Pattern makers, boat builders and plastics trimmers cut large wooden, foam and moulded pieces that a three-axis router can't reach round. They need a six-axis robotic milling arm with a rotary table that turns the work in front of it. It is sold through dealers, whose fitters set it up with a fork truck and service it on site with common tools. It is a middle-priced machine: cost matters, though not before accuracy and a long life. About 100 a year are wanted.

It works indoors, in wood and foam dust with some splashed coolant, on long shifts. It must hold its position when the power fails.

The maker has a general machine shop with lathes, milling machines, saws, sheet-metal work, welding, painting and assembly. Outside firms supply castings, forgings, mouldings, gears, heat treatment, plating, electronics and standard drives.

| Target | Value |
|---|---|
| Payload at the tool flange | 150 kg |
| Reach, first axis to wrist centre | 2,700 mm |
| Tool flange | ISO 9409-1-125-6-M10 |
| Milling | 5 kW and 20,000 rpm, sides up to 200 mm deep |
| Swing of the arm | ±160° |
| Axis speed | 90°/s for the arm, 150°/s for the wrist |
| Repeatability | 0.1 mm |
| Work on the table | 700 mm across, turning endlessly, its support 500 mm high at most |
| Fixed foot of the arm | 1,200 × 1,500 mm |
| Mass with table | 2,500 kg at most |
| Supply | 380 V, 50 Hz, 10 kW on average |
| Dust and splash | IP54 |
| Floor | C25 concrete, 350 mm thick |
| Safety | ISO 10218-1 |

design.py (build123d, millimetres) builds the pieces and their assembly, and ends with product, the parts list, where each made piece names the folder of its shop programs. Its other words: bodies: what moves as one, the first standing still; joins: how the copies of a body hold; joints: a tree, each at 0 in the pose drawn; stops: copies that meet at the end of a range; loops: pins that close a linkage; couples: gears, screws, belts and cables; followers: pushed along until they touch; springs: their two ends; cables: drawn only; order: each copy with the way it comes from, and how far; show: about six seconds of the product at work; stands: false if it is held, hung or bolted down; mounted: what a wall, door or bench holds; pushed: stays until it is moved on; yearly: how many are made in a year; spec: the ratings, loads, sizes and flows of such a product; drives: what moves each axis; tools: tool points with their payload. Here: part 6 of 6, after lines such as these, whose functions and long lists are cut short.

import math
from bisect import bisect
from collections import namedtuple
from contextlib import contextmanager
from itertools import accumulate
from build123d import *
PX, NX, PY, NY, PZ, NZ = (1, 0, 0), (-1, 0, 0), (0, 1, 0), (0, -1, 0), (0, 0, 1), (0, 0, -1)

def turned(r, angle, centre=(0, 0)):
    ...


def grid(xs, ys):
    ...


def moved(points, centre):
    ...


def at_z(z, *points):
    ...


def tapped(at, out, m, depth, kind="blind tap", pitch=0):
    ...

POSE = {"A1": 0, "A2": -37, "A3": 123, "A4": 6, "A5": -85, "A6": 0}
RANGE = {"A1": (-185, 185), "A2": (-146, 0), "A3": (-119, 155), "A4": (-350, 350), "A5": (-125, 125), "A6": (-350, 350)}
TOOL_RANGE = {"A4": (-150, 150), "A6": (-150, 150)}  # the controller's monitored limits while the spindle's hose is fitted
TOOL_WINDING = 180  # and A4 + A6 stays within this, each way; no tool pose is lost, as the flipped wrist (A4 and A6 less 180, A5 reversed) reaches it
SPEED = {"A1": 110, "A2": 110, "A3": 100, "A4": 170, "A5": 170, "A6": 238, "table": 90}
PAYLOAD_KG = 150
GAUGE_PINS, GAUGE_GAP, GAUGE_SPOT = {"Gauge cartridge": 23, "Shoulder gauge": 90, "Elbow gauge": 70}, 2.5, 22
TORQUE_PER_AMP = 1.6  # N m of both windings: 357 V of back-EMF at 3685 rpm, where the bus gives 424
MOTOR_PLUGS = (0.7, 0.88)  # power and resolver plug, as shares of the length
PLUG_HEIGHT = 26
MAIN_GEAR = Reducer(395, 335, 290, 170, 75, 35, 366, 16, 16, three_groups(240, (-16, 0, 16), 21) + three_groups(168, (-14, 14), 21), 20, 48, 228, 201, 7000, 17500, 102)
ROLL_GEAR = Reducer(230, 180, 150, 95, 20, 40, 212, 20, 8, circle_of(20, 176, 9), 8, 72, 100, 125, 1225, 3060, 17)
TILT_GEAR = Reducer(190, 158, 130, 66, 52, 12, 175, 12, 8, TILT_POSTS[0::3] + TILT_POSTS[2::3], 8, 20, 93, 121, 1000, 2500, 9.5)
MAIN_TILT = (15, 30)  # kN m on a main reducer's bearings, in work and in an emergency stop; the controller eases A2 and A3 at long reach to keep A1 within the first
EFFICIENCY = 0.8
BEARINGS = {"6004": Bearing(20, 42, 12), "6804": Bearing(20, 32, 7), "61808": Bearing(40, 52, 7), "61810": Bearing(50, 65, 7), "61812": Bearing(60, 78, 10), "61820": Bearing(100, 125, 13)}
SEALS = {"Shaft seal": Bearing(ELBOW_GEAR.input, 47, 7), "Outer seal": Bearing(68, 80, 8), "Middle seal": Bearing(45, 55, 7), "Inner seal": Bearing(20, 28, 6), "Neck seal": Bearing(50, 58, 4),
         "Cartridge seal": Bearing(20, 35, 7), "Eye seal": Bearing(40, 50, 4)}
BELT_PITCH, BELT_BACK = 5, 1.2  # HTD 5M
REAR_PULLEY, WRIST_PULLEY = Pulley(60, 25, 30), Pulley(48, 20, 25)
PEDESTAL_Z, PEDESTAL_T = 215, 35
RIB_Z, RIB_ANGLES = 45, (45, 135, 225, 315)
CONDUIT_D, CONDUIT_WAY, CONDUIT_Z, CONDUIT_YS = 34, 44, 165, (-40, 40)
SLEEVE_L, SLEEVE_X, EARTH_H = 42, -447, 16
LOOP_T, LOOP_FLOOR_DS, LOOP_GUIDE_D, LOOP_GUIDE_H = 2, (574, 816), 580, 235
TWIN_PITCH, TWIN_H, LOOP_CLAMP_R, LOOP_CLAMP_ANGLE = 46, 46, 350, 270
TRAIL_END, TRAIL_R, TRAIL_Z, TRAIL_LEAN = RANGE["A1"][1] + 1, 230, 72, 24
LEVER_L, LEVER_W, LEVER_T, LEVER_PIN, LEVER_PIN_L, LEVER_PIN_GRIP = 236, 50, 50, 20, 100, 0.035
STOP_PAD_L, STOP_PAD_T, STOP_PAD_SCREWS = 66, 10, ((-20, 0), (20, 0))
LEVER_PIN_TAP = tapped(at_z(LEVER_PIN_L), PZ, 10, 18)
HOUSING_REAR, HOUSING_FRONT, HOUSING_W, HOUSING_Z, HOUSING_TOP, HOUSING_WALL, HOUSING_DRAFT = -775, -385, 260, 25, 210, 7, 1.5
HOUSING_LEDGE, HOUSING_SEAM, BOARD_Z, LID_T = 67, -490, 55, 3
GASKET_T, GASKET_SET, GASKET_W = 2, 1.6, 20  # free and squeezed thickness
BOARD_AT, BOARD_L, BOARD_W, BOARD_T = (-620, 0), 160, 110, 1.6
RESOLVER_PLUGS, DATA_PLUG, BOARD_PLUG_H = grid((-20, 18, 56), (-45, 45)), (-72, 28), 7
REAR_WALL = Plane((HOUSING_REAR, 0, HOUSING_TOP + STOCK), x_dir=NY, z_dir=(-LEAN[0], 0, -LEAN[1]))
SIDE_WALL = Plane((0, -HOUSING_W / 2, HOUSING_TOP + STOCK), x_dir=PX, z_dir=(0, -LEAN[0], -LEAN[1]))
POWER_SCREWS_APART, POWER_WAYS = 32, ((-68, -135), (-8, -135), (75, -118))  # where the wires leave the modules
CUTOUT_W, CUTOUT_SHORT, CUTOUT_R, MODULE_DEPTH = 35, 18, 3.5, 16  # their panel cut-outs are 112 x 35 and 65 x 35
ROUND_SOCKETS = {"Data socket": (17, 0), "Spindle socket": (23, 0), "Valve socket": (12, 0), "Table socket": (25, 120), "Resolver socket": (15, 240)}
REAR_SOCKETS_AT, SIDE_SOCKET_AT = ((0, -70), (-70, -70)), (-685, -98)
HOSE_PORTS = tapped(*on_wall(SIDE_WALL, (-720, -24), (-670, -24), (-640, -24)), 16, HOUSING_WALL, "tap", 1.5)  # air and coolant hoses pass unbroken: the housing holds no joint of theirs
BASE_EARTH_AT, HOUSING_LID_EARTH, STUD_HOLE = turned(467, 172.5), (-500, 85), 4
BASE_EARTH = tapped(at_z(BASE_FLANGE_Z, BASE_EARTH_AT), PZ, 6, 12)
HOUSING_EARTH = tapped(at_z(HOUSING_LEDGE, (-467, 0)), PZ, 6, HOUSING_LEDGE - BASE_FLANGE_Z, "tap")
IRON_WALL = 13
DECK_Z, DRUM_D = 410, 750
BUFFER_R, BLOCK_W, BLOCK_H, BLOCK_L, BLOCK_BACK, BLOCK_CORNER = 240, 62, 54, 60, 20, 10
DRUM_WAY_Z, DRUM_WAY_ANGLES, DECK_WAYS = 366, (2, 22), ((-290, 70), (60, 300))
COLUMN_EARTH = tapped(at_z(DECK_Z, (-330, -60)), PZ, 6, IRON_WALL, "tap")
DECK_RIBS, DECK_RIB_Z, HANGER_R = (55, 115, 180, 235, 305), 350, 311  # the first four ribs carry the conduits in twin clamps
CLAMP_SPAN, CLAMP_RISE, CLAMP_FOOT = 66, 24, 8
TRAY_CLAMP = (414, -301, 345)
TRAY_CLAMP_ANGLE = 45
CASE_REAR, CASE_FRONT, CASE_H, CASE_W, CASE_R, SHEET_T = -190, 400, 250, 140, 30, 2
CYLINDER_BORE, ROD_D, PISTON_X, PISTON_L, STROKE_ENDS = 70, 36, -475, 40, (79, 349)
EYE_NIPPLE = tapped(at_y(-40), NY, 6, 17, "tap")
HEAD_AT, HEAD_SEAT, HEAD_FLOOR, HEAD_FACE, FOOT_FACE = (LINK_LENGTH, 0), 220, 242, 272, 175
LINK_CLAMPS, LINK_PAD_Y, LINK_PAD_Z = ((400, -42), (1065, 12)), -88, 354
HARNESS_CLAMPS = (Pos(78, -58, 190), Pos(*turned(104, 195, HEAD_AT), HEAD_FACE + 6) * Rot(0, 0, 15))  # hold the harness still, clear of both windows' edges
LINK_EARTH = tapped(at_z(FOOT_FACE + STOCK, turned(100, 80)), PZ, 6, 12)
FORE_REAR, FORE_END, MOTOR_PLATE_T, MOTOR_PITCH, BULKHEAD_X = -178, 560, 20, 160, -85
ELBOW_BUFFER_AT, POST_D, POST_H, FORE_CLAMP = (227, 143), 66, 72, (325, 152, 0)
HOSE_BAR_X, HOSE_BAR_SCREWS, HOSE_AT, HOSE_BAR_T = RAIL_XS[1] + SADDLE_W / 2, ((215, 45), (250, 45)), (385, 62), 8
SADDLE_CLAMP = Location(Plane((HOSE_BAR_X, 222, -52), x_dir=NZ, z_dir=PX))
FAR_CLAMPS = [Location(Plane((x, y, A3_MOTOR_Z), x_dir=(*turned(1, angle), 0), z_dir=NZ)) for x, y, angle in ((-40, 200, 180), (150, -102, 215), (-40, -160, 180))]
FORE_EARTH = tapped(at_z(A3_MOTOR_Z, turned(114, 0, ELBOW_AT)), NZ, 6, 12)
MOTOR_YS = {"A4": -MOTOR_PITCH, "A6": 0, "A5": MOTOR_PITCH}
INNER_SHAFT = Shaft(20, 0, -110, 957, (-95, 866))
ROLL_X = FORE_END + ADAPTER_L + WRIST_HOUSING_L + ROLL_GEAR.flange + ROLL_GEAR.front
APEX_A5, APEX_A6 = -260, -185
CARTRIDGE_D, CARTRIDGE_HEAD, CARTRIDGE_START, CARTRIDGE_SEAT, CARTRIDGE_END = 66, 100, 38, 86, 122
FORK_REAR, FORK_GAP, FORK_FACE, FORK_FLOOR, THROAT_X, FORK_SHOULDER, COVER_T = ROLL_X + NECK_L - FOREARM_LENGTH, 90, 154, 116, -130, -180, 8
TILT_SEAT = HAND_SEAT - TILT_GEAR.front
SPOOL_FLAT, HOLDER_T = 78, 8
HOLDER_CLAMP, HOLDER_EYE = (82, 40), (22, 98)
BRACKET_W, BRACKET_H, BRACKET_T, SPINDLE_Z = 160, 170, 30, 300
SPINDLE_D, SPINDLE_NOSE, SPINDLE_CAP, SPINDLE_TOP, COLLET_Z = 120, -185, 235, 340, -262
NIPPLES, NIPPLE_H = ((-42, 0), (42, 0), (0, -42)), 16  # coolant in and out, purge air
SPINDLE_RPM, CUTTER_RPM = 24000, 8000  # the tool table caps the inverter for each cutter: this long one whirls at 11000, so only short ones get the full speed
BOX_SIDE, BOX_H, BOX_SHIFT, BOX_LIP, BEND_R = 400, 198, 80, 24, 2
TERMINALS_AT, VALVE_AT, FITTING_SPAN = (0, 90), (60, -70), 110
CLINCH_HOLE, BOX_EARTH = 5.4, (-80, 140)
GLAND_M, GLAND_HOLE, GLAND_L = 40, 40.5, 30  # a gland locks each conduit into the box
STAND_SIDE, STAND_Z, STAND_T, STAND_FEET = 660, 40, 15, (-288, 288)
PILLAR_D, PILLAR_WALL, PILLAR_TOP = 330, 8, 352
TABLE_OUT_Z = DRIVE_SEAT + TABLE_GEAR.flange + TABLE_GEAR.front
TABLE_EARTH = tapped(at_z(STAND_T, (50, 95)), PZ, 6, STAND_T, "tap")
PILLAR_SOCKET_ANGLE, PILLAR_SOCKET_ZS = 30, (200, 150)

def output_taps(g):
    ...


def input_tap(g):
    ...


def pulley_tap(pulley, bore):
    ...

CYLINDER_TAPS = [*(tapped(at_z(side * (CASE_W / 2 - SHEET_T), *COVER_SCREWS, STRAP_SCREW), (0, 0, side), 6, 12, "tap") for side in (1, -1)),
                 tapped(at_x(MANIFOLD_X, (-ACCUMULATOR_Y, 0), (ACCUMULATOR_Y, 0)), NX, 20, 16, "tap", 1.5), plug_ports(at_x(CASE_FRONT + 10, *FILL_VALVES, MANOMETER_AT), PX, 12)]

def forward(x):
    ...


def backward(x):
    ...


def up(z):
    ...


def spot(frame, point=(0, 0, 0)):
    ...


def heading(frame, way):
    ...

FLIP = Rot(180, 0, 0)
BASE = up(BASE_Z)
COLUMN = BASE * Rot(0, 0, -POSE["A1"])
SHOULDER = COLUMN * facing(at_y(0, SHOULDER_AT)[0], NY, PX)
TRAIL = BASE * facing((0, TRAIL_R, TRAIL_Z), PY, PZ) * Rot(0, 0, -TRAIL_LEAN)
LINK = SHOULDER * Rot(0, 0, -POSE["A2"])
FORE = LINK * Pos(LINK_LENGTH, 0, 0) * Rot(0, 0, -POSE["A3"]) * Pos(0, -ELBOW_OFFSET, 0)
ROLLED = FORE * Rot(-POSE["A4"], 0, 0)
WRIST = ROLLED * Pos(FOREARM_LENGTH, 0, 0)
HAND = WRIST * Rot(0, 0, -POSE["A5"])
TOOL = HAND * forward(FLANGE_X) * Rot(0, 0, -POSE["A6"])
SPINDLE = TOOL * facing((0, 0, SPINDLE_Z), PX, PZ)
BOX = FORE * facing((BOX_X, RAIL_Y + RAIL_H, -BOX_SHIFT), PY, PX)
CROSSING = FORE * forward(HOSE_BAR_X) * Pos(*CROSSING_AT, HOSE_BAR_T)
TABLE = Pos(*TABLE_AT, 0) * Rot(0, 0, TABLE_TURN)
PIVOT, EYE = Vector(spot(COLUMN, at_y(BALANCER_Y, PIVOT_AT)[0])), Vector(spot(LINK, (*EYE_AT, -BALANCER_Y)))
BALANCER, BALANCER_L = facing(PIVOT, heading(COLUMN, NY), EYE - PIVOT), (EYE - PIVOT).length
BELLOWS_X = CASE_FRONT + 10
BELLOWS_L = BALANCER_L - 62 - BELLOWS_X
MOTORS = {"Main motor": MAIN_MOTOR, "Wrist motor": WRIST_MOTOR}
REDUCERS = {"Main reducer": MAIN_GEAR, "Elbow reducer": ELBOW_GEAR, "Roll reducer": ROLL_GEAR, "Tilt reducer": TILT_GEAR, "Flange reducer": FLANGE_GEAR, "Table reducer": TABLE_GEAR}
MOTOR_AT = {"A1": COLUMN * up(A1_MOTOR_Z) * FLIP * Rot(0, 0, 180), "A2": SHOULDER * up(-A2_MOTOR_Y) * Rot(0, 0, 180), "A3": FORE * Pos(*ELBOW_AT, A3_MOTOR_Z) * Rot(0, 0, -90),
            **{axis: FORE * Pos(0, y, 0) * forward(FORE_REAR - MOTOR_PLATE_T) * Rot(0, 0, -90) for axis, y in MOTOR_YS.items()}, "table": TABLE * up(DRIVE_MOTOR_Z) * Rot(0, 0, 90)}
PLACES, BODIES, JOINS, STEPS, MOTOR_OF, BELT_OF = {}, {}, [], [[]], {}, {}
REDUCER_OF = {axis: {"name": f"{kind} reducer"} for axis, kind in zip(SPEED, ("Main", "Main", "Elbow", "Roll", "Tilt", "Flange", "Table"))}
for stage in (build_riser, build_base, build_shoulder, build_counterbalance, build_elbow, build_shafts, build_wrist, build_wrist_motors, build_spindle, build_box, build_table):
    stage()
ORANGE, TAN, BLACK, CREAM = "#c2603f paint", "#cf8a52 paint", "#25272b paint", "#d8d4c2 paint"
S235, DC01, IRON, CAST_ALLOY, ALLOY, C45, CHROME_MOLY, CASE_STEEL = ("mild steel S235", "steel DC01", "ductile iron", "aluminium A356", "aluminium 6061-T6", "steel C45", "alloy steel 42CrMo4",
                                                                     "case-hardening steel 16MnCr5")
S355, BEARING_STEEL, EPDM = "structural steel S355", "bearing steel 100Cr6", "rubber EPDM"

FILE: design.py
MADE = [(S235, ORANGE, ["Floor plate", "Riser foot", "Riser tube", "Riser top"]),
        (S235, TAN, ["Table plate", "Table column", "Table ring", "Platter"]),
        (S235, BLACK, ["Fork pocket", "Pocket plate"]),
        (ALLOY, BLACK, ["Box rail"]),
        (S235, "zinc steel", ["Pin washer", "Hose bar", "Hose holder"]),
        (DC01, BLACK, ["Shroud", "Housing lid", "Balancer cover", "Balancer end", "Balancer strap"]),
        (DC01, CREAM, ["Box body", "Box end", "Box lid"]),
        (IRON, ORANGE, ["Base", "Column", "Link arm"]),
        (CAST_ALLOY, ORANGE, ["Forearm", "Wrist fork", "Hand"]),
        (CAST_ALLOY, BLACK, ["Connector housing"]),
        (ALLOY, ORANGE, ["Motor plate", "Wrist adapter", "Wrist housing", "Near cover", "Far cover"]),
        (ALLOY, "aluminium", ["Tool adapter", "Spindle plate", "Spindle clamp", "Rating plate", "Drive flange"]),
        (ALLOY, BLACK, ["Table hub"]),
        (C45, ORANGE, ["Wrist neck"]),
        (C45, "blackened steel", ["Cartridge", "Tool flange", "Coupling"]),
        (C45, "ground steel", ["Outer shaft", "Middle shaft", "Inner shaft"]),
        (CHROME_MOLY, "blackened steel", ["Pivot pin", "Eye pin", "Buffer post"]),
        (CASE_STEEL, "ground steel", ["Bevel shaft", "Bevel gear", "Hollow pinion"]),
        ("FR4", "green plastic", ["Resolver board"]),
        (C45, "bright steel", ["Gear spacer"]),
        (EPDM, "black rubber", ["Housing gasket"]),
        (DC01, BLACK, ["Shroud door", "Loop floor", "Loop guide"]),
        (DC01, ORANGE, ["Belt cover"]),
        (DC01, TAN, ["Table hatch"]),
        (DC01, "bright steel", ["Mesh shim"]),
        (S355, "zinc steel", ["Stop lever"]),
        (S235, "zinc steel", ["Gauge post", "Gauge bar"]),
        (BEARING_STEEL, "ground steel", ["Outer sleeve", "Middle sleeve"]),
        (DC01, "bright steel", ["Bearing retainer"])]
SCREW_NORMS = {"Cap screw": "ISO4762", "Button screw": "ISO7380", "Flat screw": "ISO10642", "Set screw": "ISO4026", "Bolt": "ISO4017", "Nut": "ISO4032", "Dowel": "ISO2338",
               "Washer": "ISO7089", "Clinch nut": "CLINCH", "Clinch stud": "STUD", "O-ring": "ORING", "Stud": "ROD"}


def female(*patterns):
    return [{"male": False, "d": h.d, "pitch": h.pitch, "from": list(at), "to": list(Vector(at) - Vector(h.out) * h.depth)} for h in patterns for at in h.at]


def male(d, pitch, z0, z1):
    return [{"male": True, "d": d, "pitch": pitch, "from": [0, 0, z0], "to": [0, 0, z1]}]


def bought(name, material, finish, grams, threads=(), **more):
    return {"bought": name, "material": material, "finish": finish, "grams": round(grams, 0 if grams > 1 else 2), **({"threads": threads} if threads else {}), **more}


def motor_pieces(name, m):
    sold = f"AC servo motor 400 V {m.kw} kW, {m.stall} N m at stall with {m.stall / TORQUE_PER_AMP:g} A, {m.peak / TORQUE_PER_AMP:.0f} A peak, 4000 rpm at most, flange {m.square}, shaft {m.shaft} x {m.reach} with low key and seal, with resolver, winding sensor and 24 V brake"
    parts = {"case": ("aluminium", "#2b2f3a paint", 0.24), "stator": ("copper", "copper", 0.42), "rotor": ("steel", "bright steel", 0.22), "brake": ("steel", "blackened steel", 0.08),
             "bearings": ("bearing steel", "ground steel", 0.025), "resolver": ("copper", "copper", 0.015)}
    return {f"{name} {part}": bought(sold, material, finish, 1000 * m.kg * share) for part, (material, finish, share) in parts.items()}


def reducer_pieces(name, g):
    sold = f"cycloidal reducer {g.od}, {g.ratio} to 1, {g.rated} N m, with angular-contact main bearings, lip seal and input gear"
    sold += ", tilting moment {} kN m, {} at most".format(*MAIN_TILT) * (g is MAIN_GEAR)
    parts = {"case": ("alloy steel", ORANGE, 0.27), "carrier": ("alloy steel", ORANGE if g is ROLL_GEAR else "grey steel", 0.43), "discs": ("bearing steel", "bright steel", 0.16),
             "bearings": ("bearing steel", "ground steel", 0.117), "seal": ("rubber FKM", "black rubber", 0.003), "input": ("alloy steel", "bright steel", 0.02)}
    threads = {} if g is TILT_GEAR else {"carrier": female(output_taps(g)), "input": female(input_tap(g))}
    return {f"{name} {part}": bought(sold, material, finish, 1000 * g.kg * share, threads.get(part)) for part, (material, finish, share) in parts.items()}


def bearing_pieces(size, b):
    sold, grams = f"deep-groove ball bearing {size}-2RS C3, {b.bore} x {b.od} x {b.width}", (b.od ** 2 - b.bore ** 2) * b.width / 235
    return {f"Bearing {size} {ring}": bought(sold, "bearing steel", "ground steel", grams * share) for ring, share in (("outer", 0.65), ("inner", 0.35))}


CYLINDER_NAME = "hydraulic counterbalance cylinder 70/36 x 230, with manifold, 110 bar drawn in and 192 drawn out"
SPINDLE_NAME = f"water-cooled milling spindle motor 380 V 6 kW, {SPINDLE_RPM} rpm, body 120, ER32 collet, with thermistor"
FOOT_NAME = "levelling foot M12 x 90, base 105, 600 kg"
PIECES = {
    **{name: {"folder": name.lower().replace(" ", "_"), "material": material, "finish": finish} for material, finish, names in MADE for name in names},
    **{name: {"bought": f"{norm} {name.split()[-1]}", **({"finish": "blackened steel"} if kind == "Bolt" else {})} for name in PLACES for kind, norm in SCREW_NORMS.items() if name.startswith(kind + " ")},
    **{key: value for sizes, entries in ((MOTORS, motor_pieces), (REDUCERS, reducer_pieces), (BEARINGS, bearing_pieces)) for size in sizes.items() for key, value in entries(*size).items()},
    **{f"{name} pulley": bought(f"timing pulley HTD 5M, {p.teeth} teeth, {p.belt} mm belt, bore {bore}, keyway" + ", no flanges" * (name == "Motor"), "aluminium", "aluminium", grams, female(pulley_tap(p, bore)))
       for name, p, bore, grams in (("Outer", REAR_PULLEY, 60, 330), ("Middle", REAR_PULLEY, 40, 450), ("Motor", REAR_PULLEY, 20, 530), ("Wrist", WRIST_PULLEY, 20, 270))},
    **{f"{name} belt": bought(f"timing belt HTD 5M, {p.belt} wide, endless, {2 * span + BELT_PITCH * p.teeth} long", "rubber CR", "black rubber", grams)
       for name, p, span, grams in (("Rear", REAR_PULLEY, MOTOR_PITCH, 53), ("Tilt", WRIST_PULLEY, -APEX_A5, 52), ("Flange", WRIST_PULLEY, -APEX_A6, 41))},
    "Tensioner": bought("belt tension roller 24 x 25 on sealed ball bearings, with slotted foot, 14 travel", "steel", "zinc steel", 160),
    "Circlip": bought("shaft circlip DIN 471 60 x 2, groove 57 x 2.15", "spring steel", "blackened steel", 14, flexible=True),
    "Support circlip": bought("shaft snap ring SW 100, flat wire 3.4 x 2.5, without lugs, groove 98 x 2.7", "spring steel", "blackened steel", 21, flexible=True),
    "Steady snap ring": bought("bore snap ring SB 32, flat wire 2.4 x 1.2, without lugs, groove 33 x 1.3", "spring steel", "blackened steel", 2, flexible=True),
    "Shim": bought("hardened thrust shim 40 x 60 x 2", "steel", "bright steel", 25),
    **{name: bought("radial shaft seal {} x {} x {}".format(*size), "rubber FKM", "black rubber", (size.od ** 2 - size.bore ** 2) * size.width / 1000) for name, size in SEALS.items()},
    "Taper plug": bought("taper screw plug DIN906 M10x1, coated with sealant", "steel", "zinc steel", 4, male(10, 1, 0, -8)),
    "Hose gland": bought("cable gland M16x1.5, IP68, for an 8 mm hose", "brass", "nickel", 20, male(16, 1.5, 0, -8)),
    "Drain plug": bought("enclosure drain plug M12x1.5 with mesh", "PA6", "black plastic", 2, male(12, 1.5, 0, -HOUSING_WALL)),
    "Earth stud": bought("earthing stud M6 with nuts and toothed washers", "brass", "brass", 10, male(6, 1, 0, -9)),
    "Conduit sleeve": bought("grommet sleeve for 34 conduit in a 44 hole, 42 long", EPDM, "black rubber", 28),
    "Box seal": bought("self-adhesive foam sealing tape 9 x 3", "foam", "black rubber", 6),
    "Sealing washer": bought("self-adhesive sealing washer 4.5 x 12 x 0.6", EPDM, "black rubber", 0.07),
    "Key": bought("parallel key DIN6885-3 A 6 x 4 x 20", "steel", "bright steel", 4),
    "Balancer cylinder": bought(CYLINDER_NAME, "steel", BLACK, 21000, female(*CYLINDER_TAPS)),
    "Balancer rod": bought(CYLINDER_NAME, "steel", "blackened steel", 6500, female(EYE_NIPPLE)),
    "Bellows": bought("rod bellows, cuffs 54, 80 to 315 long", "rubber NBR", "black rubber", 130),
    "Tilt buffer": bought("polyurethane wedge buffer 34 x 70 x 29 on a steel foot", "polyurethane", "black plastic", 100),
    "Stop pad": bought(f"polyurethane stop pad {STOP_PAD_L} x {LEVER_T} x {STOP_PAD_T}, 60 Shore D, on a steel back", "polyurethane", "black plastic", 100),
    "Pull dowel": bought(f"hardened dowel pin ISO 8735 A {LEVER_PIN} x {LEVER_PIN_L}, with M10 pulling thread", "steel", "ground steel", 230, female(LEVER_PIN_TAP)),
    "Needle bearing": bought("needle roller bearing NK 40/20, 40 x 50 x 20", "bearing steel", "ground steel", 83),
    "Grease nipple": bought("grease nipple DIN 71412 A M6x1", "steel", "zinc steel", 3, male(6, 1, 0, -5)),
    "Pocket washer": bought("heavy washer DIN 7349 17 x 40 x 6, hardened", "steel", "zinc steel", 48),
    "Accumulator": bought("bladder accumulator 0.8 l, 330 bar, precharged with nitrogen to 100 bar, port M20x1.5", "steel", BLACK, 4000, male(20, 1.5, 0, -14)),
    "Pressure gauge": bought("pressure gauge 40, 0 to 400 bar, back entry M10x1", "stainless steel", "black plastic", 80, male(10, 1, 0, -9)),
    "Fill valve": bought("hydraulic fill and bleed coupling M16x2 with check valve and cap, 630 bar, port M10x1", "steel", "blackened steel", 65, male(10, 1, 0, -8)),
    "Bush": bought("wrapped composite bush 40 x 44 x 40", "steel", "bronze", 78),
    "Shoulder buffer": bought(f"polyurethane block buffer 60 x 50 x {BLOCK_L}, 60 Shore D, bonded to a steel back {BLOCK_BACK} thick", "polyurethane", "black plastic", 660),
    "Buffer": bought("polyurethane stop buffer 50 x 36 with steel core", "polyurethane", "black plastic", 110),
    **{name: bought(f"zeroing gauge cartridge M8 with cap, sprung pin {pin} long, stroke 6", "steel", "zinc steel", 24 + pin / 10, male(8, 1.25, 0, -7)) for name, pin in GAUGE_PINS.items()},
    "Screw plug": bought("screw plug DIN908 M10x1, with its 1 mm sealing ring", "steel", "zinc steel", 7, male(10, 1, 0, -7)),
    "Conduit clamp": bought("hinged conduit clamp for 34 corrugated conduit, with a rib for strain relief", "PA6", "black plastic", 45),
    "Twin clamp": bought("split twin clamp for 34 corrugated conduit, ribbed to grip", "PA6", "black plastic", 60),
    "Hose grip": bought("split flange gland for 34 corrugated conduit, ribbed for strain relief", "PA6", "black plastic", 30),
    "Deck grommet": bought(f"conduit grommet for a 44 hole in a wall of {IRON_WALL}, bore 35", EPDM, "black rubber", 18),
    "Box gland": bought("conduit fitting M40x1.5 for 34 corrugated conduit, IP66, with locking claws for strain relief", "PA6", "black plastic", 35, male(GLAND_M, 1.5, 0, -12)),
    "Gland nut": bought("lock nut M40x1.5 for a conduit fitting", "PA6", "black plastic", 7, female(tapped(at_z(7), PZ, GLAND_M, 7, "tap", 1.5))),
    "Power socket": bought("heavy-duty panel connector size 24 B, 1000 V, five modules of 2 x 70 A, one of 12 x 10 A, earth, with lever", "aluminium", "dark grey paint", 480),
    "Wrist socket": bought("heavy-duty panel connector size 10 B, 690 V, three modules of 3 x 40 A, earth, with lever", "aluminium", "dark grey paint", 280),
    **{name: bought(f"circular panel connector M{d}, keyed at {key} degrees, {poles}, thread M20x1.5", "brass", "nickel", 25 + 2 * d, male(20, 1.5, 0, -9))
       for (name, (d, key)), poles in zip(ROUND_SOCKETS.items(), ("8 poles, 60 V 3 A", "3 + earth + 4 poles, 630 V 28 A", "4 poles, 60 V 4 A", "3 + earth + 2 poles, 630 V 28 A", "9 poles, 60 V 3 A"))},
    "Terminal strip": bought("terminal strip, 10 poles, 800 V 32 A, with earth terminal", "PA6", "grey plastic", 160),
    "Air valve": bought("solenoid valve 3/2, 24 V 3 W, for purge air", "aluminium", "aluminium", 180),
    "Spindle body": bought(SPINDLE_NAME, "stainless steel", "stainless steel", 17000),
    "Spindle cap": bought(SPINDLE_NAME, "aluminium", BLACK, 1200),
    "Spindle shaft": bought(SPINDLE_NAME, "steel", "bright steel", 6500),
    "Cutter": bought(f"ball-nose router cutter 16 x 300, {CUTTER_RPM} rpm at most", "tool steel", "bright steel", 400),
    "Foot pad": bought(FOOT_NAME, "steel", "#e2b93b paint", 700),
    "Foot stud": bought(FOOT_NAME, "steel", "zinc steel", 90, male(12, 1.75, 26, 102)),
    "Anchor": bought("bonded anchor M20, grade 8.8, 250 deep in C25 concrete, 60 kN, with nut and washer", "steel", "zinc steel", 220),
    "Workpiece": bought("moulded sample housing, to be trimmed", "ABS", "black plastic", 4500, prop=True),
}


def hinge(name, on, moves, frame, axis=PZ, at=(0, 0, 0)):
    limits = {key: [end - POSE[name] for end in ends[name]] for key, ends in (("range", RANGE), ("range_with_tool", TOOL_RANGE)) if name in ends}
    return {"name": name, "type": "hinge", "on": on, "moves": moves, "at": spot(frame, at), "axis": heading(frame, axis), **limits}


def spinning(name, on, frame):
    return hinge(name, on, name, frame)


def drive(axis, **more):
    """rated is what the axis holds for good at milling speeds."""
    m, g = MOTOR_OF[axis]["size"], REDUCER_OF[axis]["size"]
    return {"joint": axis, "by": [MOTOR_OF[axis]["stator"], MOTOR_OF[axis]["rotor"]], "rated": min(g.rated, round(m.stall * g.ratio * EFFICIENCY)),
            "peak": min(g.peak, round(m.peak * g.ratio * EFFICIENCY)), "speed": SPEED[axis], "brake": True, **more}


def geared(follower, axis, member, sense):
    unit = REDUCER_OF[axis]
    return {"follows": follower, "drive": axis, "ratio": sense * unit["size"].ratio, "between": [unit["input"], unit[member]], "unit": True}


def mitred(follower, driver, *gears):
    return {"follows": follower, "drive": driver, "ratio": -1, "between": list(gears)}


def way(on, frame, *points):
    """Points (x, y, z) or (x, y, z, direction) of a cable on one body."""
    return [[on, spot(frame, p[:3]), *(heading(frame, d) for d in p[3:])] for p in points]


def cable(d, *stretches, finish="black rubber"):
    return {"d": d, "finish": finish, "through": [point for stretch in stretches for point in stretch]}


def round_a1(r, *stations):
    return [(*turned(r, angle), z) for angle, z in stations]


def stud_top(tap):
    return tuple(Vector(tap.at[0]) + Vector(tap.out) * EARTH_H)


def plug(axis, on, which, lead=45):
    """The last stretch to a motor's power (0) or resolver (1) plug."""
    m = MOTOR_OF[axis]["size"]
    x, z = m.square / 2 - 2 + PLUG_HEIGHT, -MOTOR_PLUGS[which] * m.length
    return way(on, MOTOR_AT[axis], (x + lead / 3, 0, z, NX), (x, 0, z, NX))


LINK_RUN_Z = LINK_PAD_Z + CLAMP_RISE
BOX_INLET = (HOSE_AT[0], -2 * BOX_SHIFT - HOSE_AT[1])
FAN_OUT = (*spot(FAR_CLAMPS[2], (30, 0, CLAMP_RISE)), NX)  # the harness ends just past its last clamp
LOOP_LOW, LOOP_HIGH, LOOP_BEND, HANGER_Z = RIB_Z + LOOP_T + TWIN_H / 2, 280, 380, DECK_RIB_Z - TWIN_H / 2
DRUM_EXITS = [[(*turned(r, angle), DRUM_WAY_Z, (*turned(1, angle), 0)) for r in (DRUM_D / 2 - SLEEVE_L + 4, DRUM_D / 2 + 12)] for angle in DRUM_WAY_ANGLES]


def a1_loop(side):
    """From the clamp on the loop's floor to the last one under the deck. The upright bend, of radius 105, rolls 93 degrees each way as A1
    turns 185; where the upper strand grows long, it settles on the greased floor and slides."""
    low, high, hung = (r + side * TWIN_PITCH / 2 for r in (LOOP_CLAMP_R, LOOP_CLAMP_R - 12, HANGER_R))
    bend = (LOOP_HIGH - LOOP_LOW) / 2
    arc = [(LOOP_BEND + math.degrees(along / low), LOOP_LOW + bend + rise) for along, rise in (turned(bend, a) for a in (-90, -45, 0, 45, 90))]
    return (way("frame", BASE, (*turned(low, LOOP_CLAMP_ANGLE), LOOP_LOW, (*turned(1, LOOP_CLAMP_ANGLE + 90), 0)), *round_a1(low, *grid((300, 330, 358), [LOOP_LOW]), *arc[:2]))
            + way("column", COLUMN, *round_a1(high, *arc[2:], *grid((355, 325, 295), [LOOP_HIGH])), *round_a1(high - 12 - 8 * side, (265, HANGER_Z - 12 - 6 * side)),
                  *round_a1(hung, *grid((235, 208, 180, 148, 115, 85, 55), [HANGER_Z]))))


def through_clamp(on, place):
    return way(on, place, (0, 0, CLAMP_RISE, PX))


def through_crossing(side):
    return way("forearm", CROSSING, *((side * TWIN_PITCH / 2, y, TWIN_H / 2, NY) for y in (15, -15)))


# Over A3 the harness has 560 free and the supply 680, between clamps that come 430 and 540 apart at most.
HARNESS = cable(CONDUIT_D,
                way("frame", BASE, (-520, CONDUIT_YS[1], CONDUIT_Z, PX), (-403, CONDUIT_YS[1], CONDUIT_Z, PX), *round_a1(320, (186, 120), (212, 80), (240, LOOP_LOW))), a1_loop(-1),
                way("column", COLUMN, (*turned(280, 32), DRUM_WAY_Z - 10), *DRUM_EXITS[1], (468, 60, 395), (455, -200, 425), (375, -320, 436), (270, -355, 440), (236, -362, 515)),
                way("link", LINK, (-120, -85, 315), (-20, -66, 240)), through_clamp("link", LINK * HARNESS_CLAMPS[0]), way("link", LINK, (200, -56, 216), (600, -40, 245), (1000, -36, 296), (1090, -36, 302)),
                through_clamp("link", LINK * HARNESS_CLAMPS[1]), way("link", LINK, (1236, -26, 318), (1290, -92, 370)),
                way("forearm", FORE, (142, 170, 403), (250, 164, 356)), through_crossing(-1), way("forearm", FORE, (FORE_CLAMP[0], FORE_CLAMP[1] + CLAMP_RISE, 0, NZ), (308, 125, -118), (235, -15, -150)),
                *(through_clamp("forearm", FORE * at) for at in FAR_CLAMPS[1:]), way("forearm", FORE, FAN_OUT))
SUPPLY = cable(CONDUIT_D,
               way("frame", BASE, (-520, CONDUIT_YS[0], CONDUIT_Z, PX), (-402, CONDUIT_YS[0], CONDUIT_Z, PX), (*turned(340, 202), 152), (*turned(360, 226), 105), (*turned(372, 248), 76)), a1_loop(1),
               way("column", COLUMN, (*turned(318, 38), 320), (*turned(268, 22), 322), (*turned(276, 7), 352), *DRUM_EXITS[0],
                   (468, -110, 368), (*TRAY_CLAMP[:2], TRAY_CLAMP[2] + CLAMP_RISE, (*turned(-1, TRAY_CLAMP_ANGLE), 0)), (300, -378, 372), (208, -392, 412), (178, -394, 490)),
               way("link", LINK, (-225, -55, 392), (-100, -60, 388), (150, -62, 382), (*LINK_CLAMPS[0], LINK_RUN_Z, (1, 0.06, 0)), (*LINK_CLAMPS[1], LINK_RUN_Z, (1, 0.03, 0)), (1195, 0, 380), (1285, -32, 384)),
               way("forearm", FORE, (72, 198, 390), (178, 232, 386), (272, 210, 322)), through_crossing(1), through_clamp("forearm", FORE * SADDLE_CLAMP),
               way("forearm", FORE, (260, 221, -145, (-1, 0, -1)), (184, 217, -176, (-1, -0.08, 0))), through_clamp("forearm", FORE * FAR_CLAMPS[0]),
               way("forearm", FORE, (-205, 184, -150, NX), (-281, 213, -160), (-312, 284, -186), (-281, 356, -212), (-205, *BOX_INLET, PX), (-140, *BOX_INLET, PX)))
TOOL_HOSE = cable(CONDUIT_D,
                  way("forearm", FORE, (190, *HOSE_AT, PX), (295, *HOSE_AT, PX), (390, 356, 74), (548, 274, 200), (657, 161, 405), (718, 16, 500), (784, -97, 524), (871, -158, 520), (948, -167, 480)),
                  way("wrist", WRIST, (-76, -159, 406), (-26, -46, 305)),
                  way("tool", TOOL, (45, 140, -90), (HOLDER_CLAMP[0], SPOOL_FLAT + HOLDER_T + CLAMP_RISE, HOLDER_CLAMP[1], PZ), (98, 140, 190), (150, 190, 280), (250, 215, 305), (350, 205, 305), (435, 105, 298),
                      (SPINDLE_TOP + 12, 0, SPINDLE_Z, NX)))
PILLAR_INLETS = round_a1(PILLAR_D / 2 - 9, *grid([PILLAR_SOCKET_ANGLE], PILLAR_SOCKET_ZS))
LEADS = [cable(d, *stretches) for which, d in enumerate((12, 6)) for stretches in (
    (way("column", COLUMN, *round_a1(HANGER_R - TWIN_PITCH / 2, (148, HANGER_Z)), (*moved(DECK_WAYS, (0, 14 * which - 7))[0], DECK_Z, PZ), (-235, 35, 600 + 45 * which)), plug("A1", "column", which)),
    (way("column", COLUMN, *round_a1(HANGER_R - TWIN_PITCH / 2, (100, HANGER_Z)), (*moved(DECK_WAYS, (0, 14 * which - 7))[1], DECK_Z, PZ), (95, 295 + 40 * which, 660)), plug("A2", "column", which)),
    (way("forearm", FORE, FAN_OUT, (-115, -165, -195), (-30, -160, -300 - 35 * which)), plug("A3", "forearm", which)),
    *((way("forearm", FORE, FAN_OUT, (-175, (y - 160) / 2, -200), (-275 - 30 * which, y - 12, -195)), plug(axis, "forearm", which)) for axis, y in MOTOR_YS.items()),
    (way("frame", TABLE, PILLAR_INLETS[which], *round_a1(128, (55, PILLAR_SOCKET_ZS[which]), (82, PILLAR_SOCKET_ZS[which] - 25))), plug("table", "frame", which)))]
SPINDLE_HOSES = [cable(8, way("tool", SPINDLE, (x / 3, -105, 432), (0.8 * x, 0.6 * y - 28, 418), (x, y, SPINDLE_TOP + NIPPLE_H, NZ)), finish="blue plastic") for x, y in NIPPLES]
HARNESS_END, SUPPLY_END = ((-520, y, CONDUIT_Z, NX) for y in CONDUIT_YS[::-1])
HOUSING_LEADS = [*(cable(6, way("frame", BASE, HARNESS_END, (*at, BOARD_Z + BOARD_T + BOARD_PLUG_H, NZ))) for at in moved(RESOLVER_PLUGS, BOARD_AT)),
                 cable(6, way("frame", BASE * Location(REAR_WALL), (*REAR_SOCKETS_AT[0], -9, NZ)), way("frame", BASE, (*moved([DATA_PLUG], BOARD_AT)[0], BOARD_Z + BOARD_T + BOARD_PLUG_H, NZ))),
                 *(cable(12, way("frame", BASE, HARNESS_END), way("frame", BASE * Location(REAR_WALL), (*at, -MODULE_DEPTH, PZ))) for at in POWER_WAYS),
                 cable(14, way("frame", BASE, SUPPLY_END), way("frame", BASE * Location(REAR_WALL), (*REAR_SOCKETS_AT[1], -9, PZ))),
                 cable(8, way("frame", BASE, SUPPLY_END), way("frame", BASE * Location(SIDE_WALL), (*SIDE_SOCKET_AT, -9, PZ)))]
HOUSING_HOSES = [cable(8, way("frame", BASE, SUPPLY_END, (-565, -72, z - 12), (x + 35, -76, z), (x, y + 16, z, NY), (x, y - 22, z, NY)), finish="blue plastic") for x, y, z in HOSE_PORTS.at]  # beside the board
BOX_IN, BOX_OUT = way("forearm", FORE, (-140, *BOX_INLET, PX)), way("forearm", FORE, (190, *HOSE_AT, NX))
BOX_LEADS = [*(cable(d, end, way("forearm", BOX, point), finish=finish) for d, finish, points in (
    (12, "black rubber", ((TERMINALS_AT[0] - 24, TERMINALS_AT[1], 24, PX), (TERMINALS_AT[0] + 24, TERMINALS_AT[1], 24, NX))),
    (8, "blue plastic", ((VALVE_AT[0] - 45, VALVE_AT[1], 24, PX), (VALVE_AT[0] - 15, VALVE_AT[1], 38, NZ)))) for end, point in zip((BOX_IN, BOX_OUT), points)),
             *(cable(8, BOX_IN, way("forearm", FORE, (25, HOSE_AT[0] + rise, -BOX_SHIFT), (190, *HOSE_AT, PX)), finish="blue plastic") for rise in (25, 45)),
             cable(5, way("forearm", BOX, (TERMINALS_AT[0] + 24, TERMINALS_AT[1] - 40, 24, PX), (VALVE_AT[0] + 30, VALVE_AT[1] + 13, 24, NY)))]
EARTH_LEADS = [cable(4, *stretches, finish="green plastic") for stretches in (
    (way("frame", BASE * Location(REAR_WALL), (*POWER_WAYS[1], -MODULE_DEPTH, NZ)), way("frame", BASE, (-600, 5, 105), stud_top(HOUSING_EARTH))),
    (way("frame", BASE, stud_top(HOUSING_EARTH), (-475, 35, 105), (*stud_top(BASE_EARTH), NZ)),),
    (way("frame", BASE, stud_top(HOUSING_EARTH), (-540, 85, 120), (*HOUSING_LID_EARTH, HOUSING_TOP + GASKET_SET + LID_T - 12, PZ)),),
    (way("column", COLUMN, *round_a1(HANGER_R - TWIN_PITCH / 2, (148, HANGER_Z)), (*moved(DECK_WAYS, (-11, 4))[0], DECK_Z, PZ), (-315, 10, 465), stud_top(COLUMN_EARTH)),),
    (way("link", LINK, (40, -60, 218), (35, 20, 225), stud_top(LINK_EARTH)),),
    (way("forearm", FORE, (235, -15, -150), (160, 30, -170), stud_top(FORE_EARTH)),),
    (way("frame", TABLE, PILLAR_INLETS[0], (95, 90, 130), (*TABLE_EARTH.at[0][:2], STAND_Z + STAND_T + EARTH_H)),),
    *((way("forearm", BOX, (TERMINALS_AT[0] - 24, TERMINALS_AT[1] + 40, 24, NX), *points),) for points in ([(*BOX_EARTH, 12, NZ)], [(-150, 100, 90), (*BOX_EARTH, BOX_H + SHEET_T - 12, PZ)])))]

# A1 to A6, table, seconds: lift, swing over the work, sink beside it, trim round it, rise, sweep over it with the cutter leaning, and go back
JOB = [(0, -66, 128, 0, -62, 0, 0, 0.8), (41, -66, 128, 0, -62, 0, 0, 0.7), (41, -40.8, 126.4, 0, -85.7, 0, 0, 0.8), (41, -40.8, 126.4, 0, -85.7, 0, 200, 2.4), (41, -56, 128.6, 0, -72.6, 0, 200, 0.5),
       (57, -44.5, 109.5, 33.4, -68.7, -41.5, 235, 0.8), (41, -49, 117, 0, -68, 0, 270, 0.7), (25.6, -43.7, 107.2, -33.4, -67.4, 42.2, 305, 0.7), (10, -60, 120, 0, -60, 0, 360, 0.8), (*POSE.values(), 360, 0.8)]

product = {
    "name": "Six-axis milling arm with rotary table",
    "yearly": 100,
    "stands": False,
    # The anchors are bonded into the floor. The table only stands on its pads, by its 190 kg
    "mounted": ["Floor plate-1", *(f"{name}-{k}" for name in ("Anchor", "Foot pad") for k in range(1, 5))],
    "pieces": PIECES,
    "bodies": BODIES,
    "joins": JOINS,
    "joints": [
        hinge("A1", "frame", "column", BASE, NZ, (0, 0, PEDESTAL_Z + 80)),
        hinge("A2", "column", "link", SHOULDER, NZ),
        hinge("A3", "link", "forearm", LINK, NZ, (*HEAD_AT, 0)),
        hinge("A4", "forearm", "wrist", FORE, NX, (ROLL_X, 0, 0)),
        hinge("A5", "wrist", "hand", WRIST, NZ),
        {**hinge("A6", "hand", "tool", TOOL, NZ), "sum_with_A4_with_tool": [side * TOOL_WINDING - POSE["A4"] - POSE["A6"] for side in (-1, 1)]},
        hinge("table", "frame", "platter", TABLE, PZ, (0, 0, TABLE_OUT_Z)),
        spinning("spindle", "tool", SPINDLE),
        *(spinning(f"{axis} rotor", on, MOTOR_AT[axis]) for axis, on in (("A1", "column"), ("A2", "column"), ("A3", "forearm"), ("A4", "forearm"), ("A5", "forearm"), ("table", "frame"))),
        spinning("outer shaft", "forearm", FORE * forward(FORE_END)),
        spinning("middle shaft", "wrist", WRIST * backward(FORK_REAR)),
        spinning("inner shaft", "wrist", ROLLED * backward(INNER_SHAFT.end)),
        spinning("A5 cross shaft", "wrist", WRIST * Pos(APEX_A5, 0, -CARTRIDGE_SEAT) * FLIP),
        spinning("A5 input", "wrist", WRIST * up(TILT_SEAT) * FLIP),
        spinning("A6 cross shaft", "wrist", WRIST * Pos(APEX_A6, 0, CARTRIDGE_SEAT)),
        spinning("A6 tilt shaft", "hand", HAND * up(CARTRIDGE_SEAT)),
        spinning("A6 input", "hand", HAND * forward(CARTRIDGE_SEAT)),
        {**spinning("trailing stop", "frame", TRAIL), "range": [0, 2 * TRAIL_LEAN]},
        {**hinge("balancer swing", "column", "cylinder", BALANCER), "range": [-25, 2]},
        {"name": "balancer stroke", "type": "slide", "on": "cylinder", "moves": "rod", "at": spot(BALANCER, (BALANCER_L + PISTON_X, 0, 0)), "axis": heading(BALANCER, PX),
         "range": [STROKE_ENDS[0] - PISTON_X - BALANCER_L, STROKE_ENDS[1] - PISTON_L - PISTON_X - BALANCER_L]},
    ],
    "stops": [{"joint": "trailing stop", "at": at, "between": ["Stop lever-1", "Base-1"]} for at in (0, 2 * TRAIL_LEAN)],
    "followers": [{"joint": "trailing stop", "between": ["Stop pad-2", "Column-1"], "pushed": True}],
    "loops": [{"between": ["rod", "link"], "at": list(EYE), "axis": heading(LINK, PZ)}],

    # The spring is the accumulators' gas. It pulls the rod with 31 to 49 kN and lifts A2 with up to 7700 N m, which leaves the drive
    # 3800 N m at most of its 5789, with or without payload. Only the bellows, which stretches with the rod, is listed
    "springs": [{"copy": "Bellows-1", "from": ["cylinder", spot(BALANCER, (BELLOWS_X, 0, 0))], "to": ["rod", spot(BALANCER, (BELLOWS_X + BELLOWS_L, 0, 0))]}],
    "couples": [
        geared("A1 rotor", "A1", "carrier", -1), geared("A2 rotor", "A2", "carrier", -1), geared("A3 rotor", "A3", "carrier", 1), geared("table rotor", "table", "carrier", 1),
        geared("outer shaft", "A4", "carrier", -1), geared("A5 input", "A5", "carrier", 1), geared("A6 input", "A6", "carrier", -1),
        mitred("A6 tilt shaft", "A6 input", "Bevel shaft-3", "Bevel shaft-4"),
        *({"follows": name, **BELT_OF[name]} for name in ("A5 cross shaft", "A6 cross shaft", "A4 rotor")),
        mitred("middle shaft", "A5 cross shaft", "Hollow pinion-1", "Bevel shaft-1"),
        mitred("inner shaft", "A6 cross shaft", "Bevel gear-1", "Bevel shaft-2"),
        {"follows": "A5 rotor", **BELT_OF["A5 rotor"]},
    ],
    "drives": [*(drive(axis) for axis in ("A1", "A2", "A3", "A4")), drive("A5", **{"with": "A4"}), drive("A6", **{"with": "A4"}), drive("table"),
               {"joint": "spindle", "by": ["Spindle body-1", "Spindle shaft-1"], "rated": 2.4, "peak": 3.6, "speed": 6 * SPINDLE_RPM, "speed_with_tool": 6 * CUTTER_RPM, "brake": False}],
    "tools": [{"on": "Tool flange-1", "at": spot(TOOL), "payload_kg": PAYLOAD_KG}],
    # Controller, inverter and chiller stand in cabinets of their own, on 380 V 50 Hz, 63 A.
    # The cabinet's main switch and 63 A fuses guard the supply; each drive, the inverter and each 24 V rail has a breaker of its own.
    # Rails: 600 V DC bus, 45 A and 160 A peak, from the cabinet's supply module to seven drives. 24 V, 10 A, for brakes and air valve, from
    #   its power pack. 24 V, 0.5 A, for the resolver board, which the cabinet's battery holds up until the motors stand and their turns are
    #   stored; the board makes its own 5 and 3.3 V. 380 V, 14 A, from the 7.5 kW inverter: to 267 Hz with the cutter drawn, 800 with short ones.
    # A1 to A3 motors (22.5 A, 68 A peak): drives of 25 A, 70 A peak, power socket (nine 70 A contacts), HARNESS, the thick LEADS, 4 mm2.
    # A4 to A6 motors (7.5 A, 23 A peak): drives of 8 A, 24 A peak, wrist socket (nine 40 A contacts), HARNESS, the thick LEADS, 1.5 mm2.
    # Their brakes: the brake outputs of the drives, 1.3 A each, the power socket's twelve 10 A contacts, two 0.5 mm2 cores of the same leads.
    # HARNESS is lined with a screening braid. Its thin-wall cores (9 of 3.4 across, 9 of 2.2, 12 of 1.4, one 6 mm2 earth of 4.2) and six
    #   screened resolver leads of 6 fill 48% of its 29 bore.
    # Resolvers and winding sensors: the thin LEADS, HARNESS and HOUSING_LEADS to plugs J1 to J6 of the resolver board, which has a tracking
    #   converter for each axis, and takes 24 V and talks RS-422 through J7 and the data socket.
    # Table motor and brake: a seventh drive like A4's, table socket. Its resolver: that drive's own input, resolver socket.
    # Spindle and its thermistor: inverter, spindle socket (28 A), SUPPLY, terminal strip, TOOL_HOSE (4 x 2.5 mm2, shielded).
    # Air valve: a 24 V output, valve socket, SUPPLY, terminal strip.
    # Earth: a core to each motor and the spindle, and EARTH_LEADS to studs on connector housing, its lid, base, column, link, forearm, table,
    #   box and box lid. The riser is bolted to the base on bare faces.
    # Stop buttons on cabinet and pendant, guard door and coolant flow switch: two channels to the safety board, which drops the
    #   contactors of drives and inverter, and the brakes' 24 V. There is no fan on the arm.
    "cables": [HARNESS, SUPPLY, TOOL_HOSE, *LEADS, *SPINDLE_HOSES, *HOUSING_LEADS, *HOUSING_HOSES, *BOX_LEADS, *EARTH_LEADS],
    "order": STEPS[0],
    "show": [{"move": {**{axis: round(angle - POSE[axis], 1) for axis, angle in zip(POSE, angles)}, "table": table, "spindle": 720 * (k + 1)}, "seconds": seconds} for k, (*angles, table, seconds) in enumerate(JOB)],
    "spec": {"grams": 1985000, "mates": [["Tool flange-1", "PCD 125"]], "volts": 380, "watts": 10000, "loads": [{"on": "Tool flange-1", "newtons": round(9.81 * PAYLOAD_KG), "way": list(NZ), "at": spot(TOOL)}]},
}
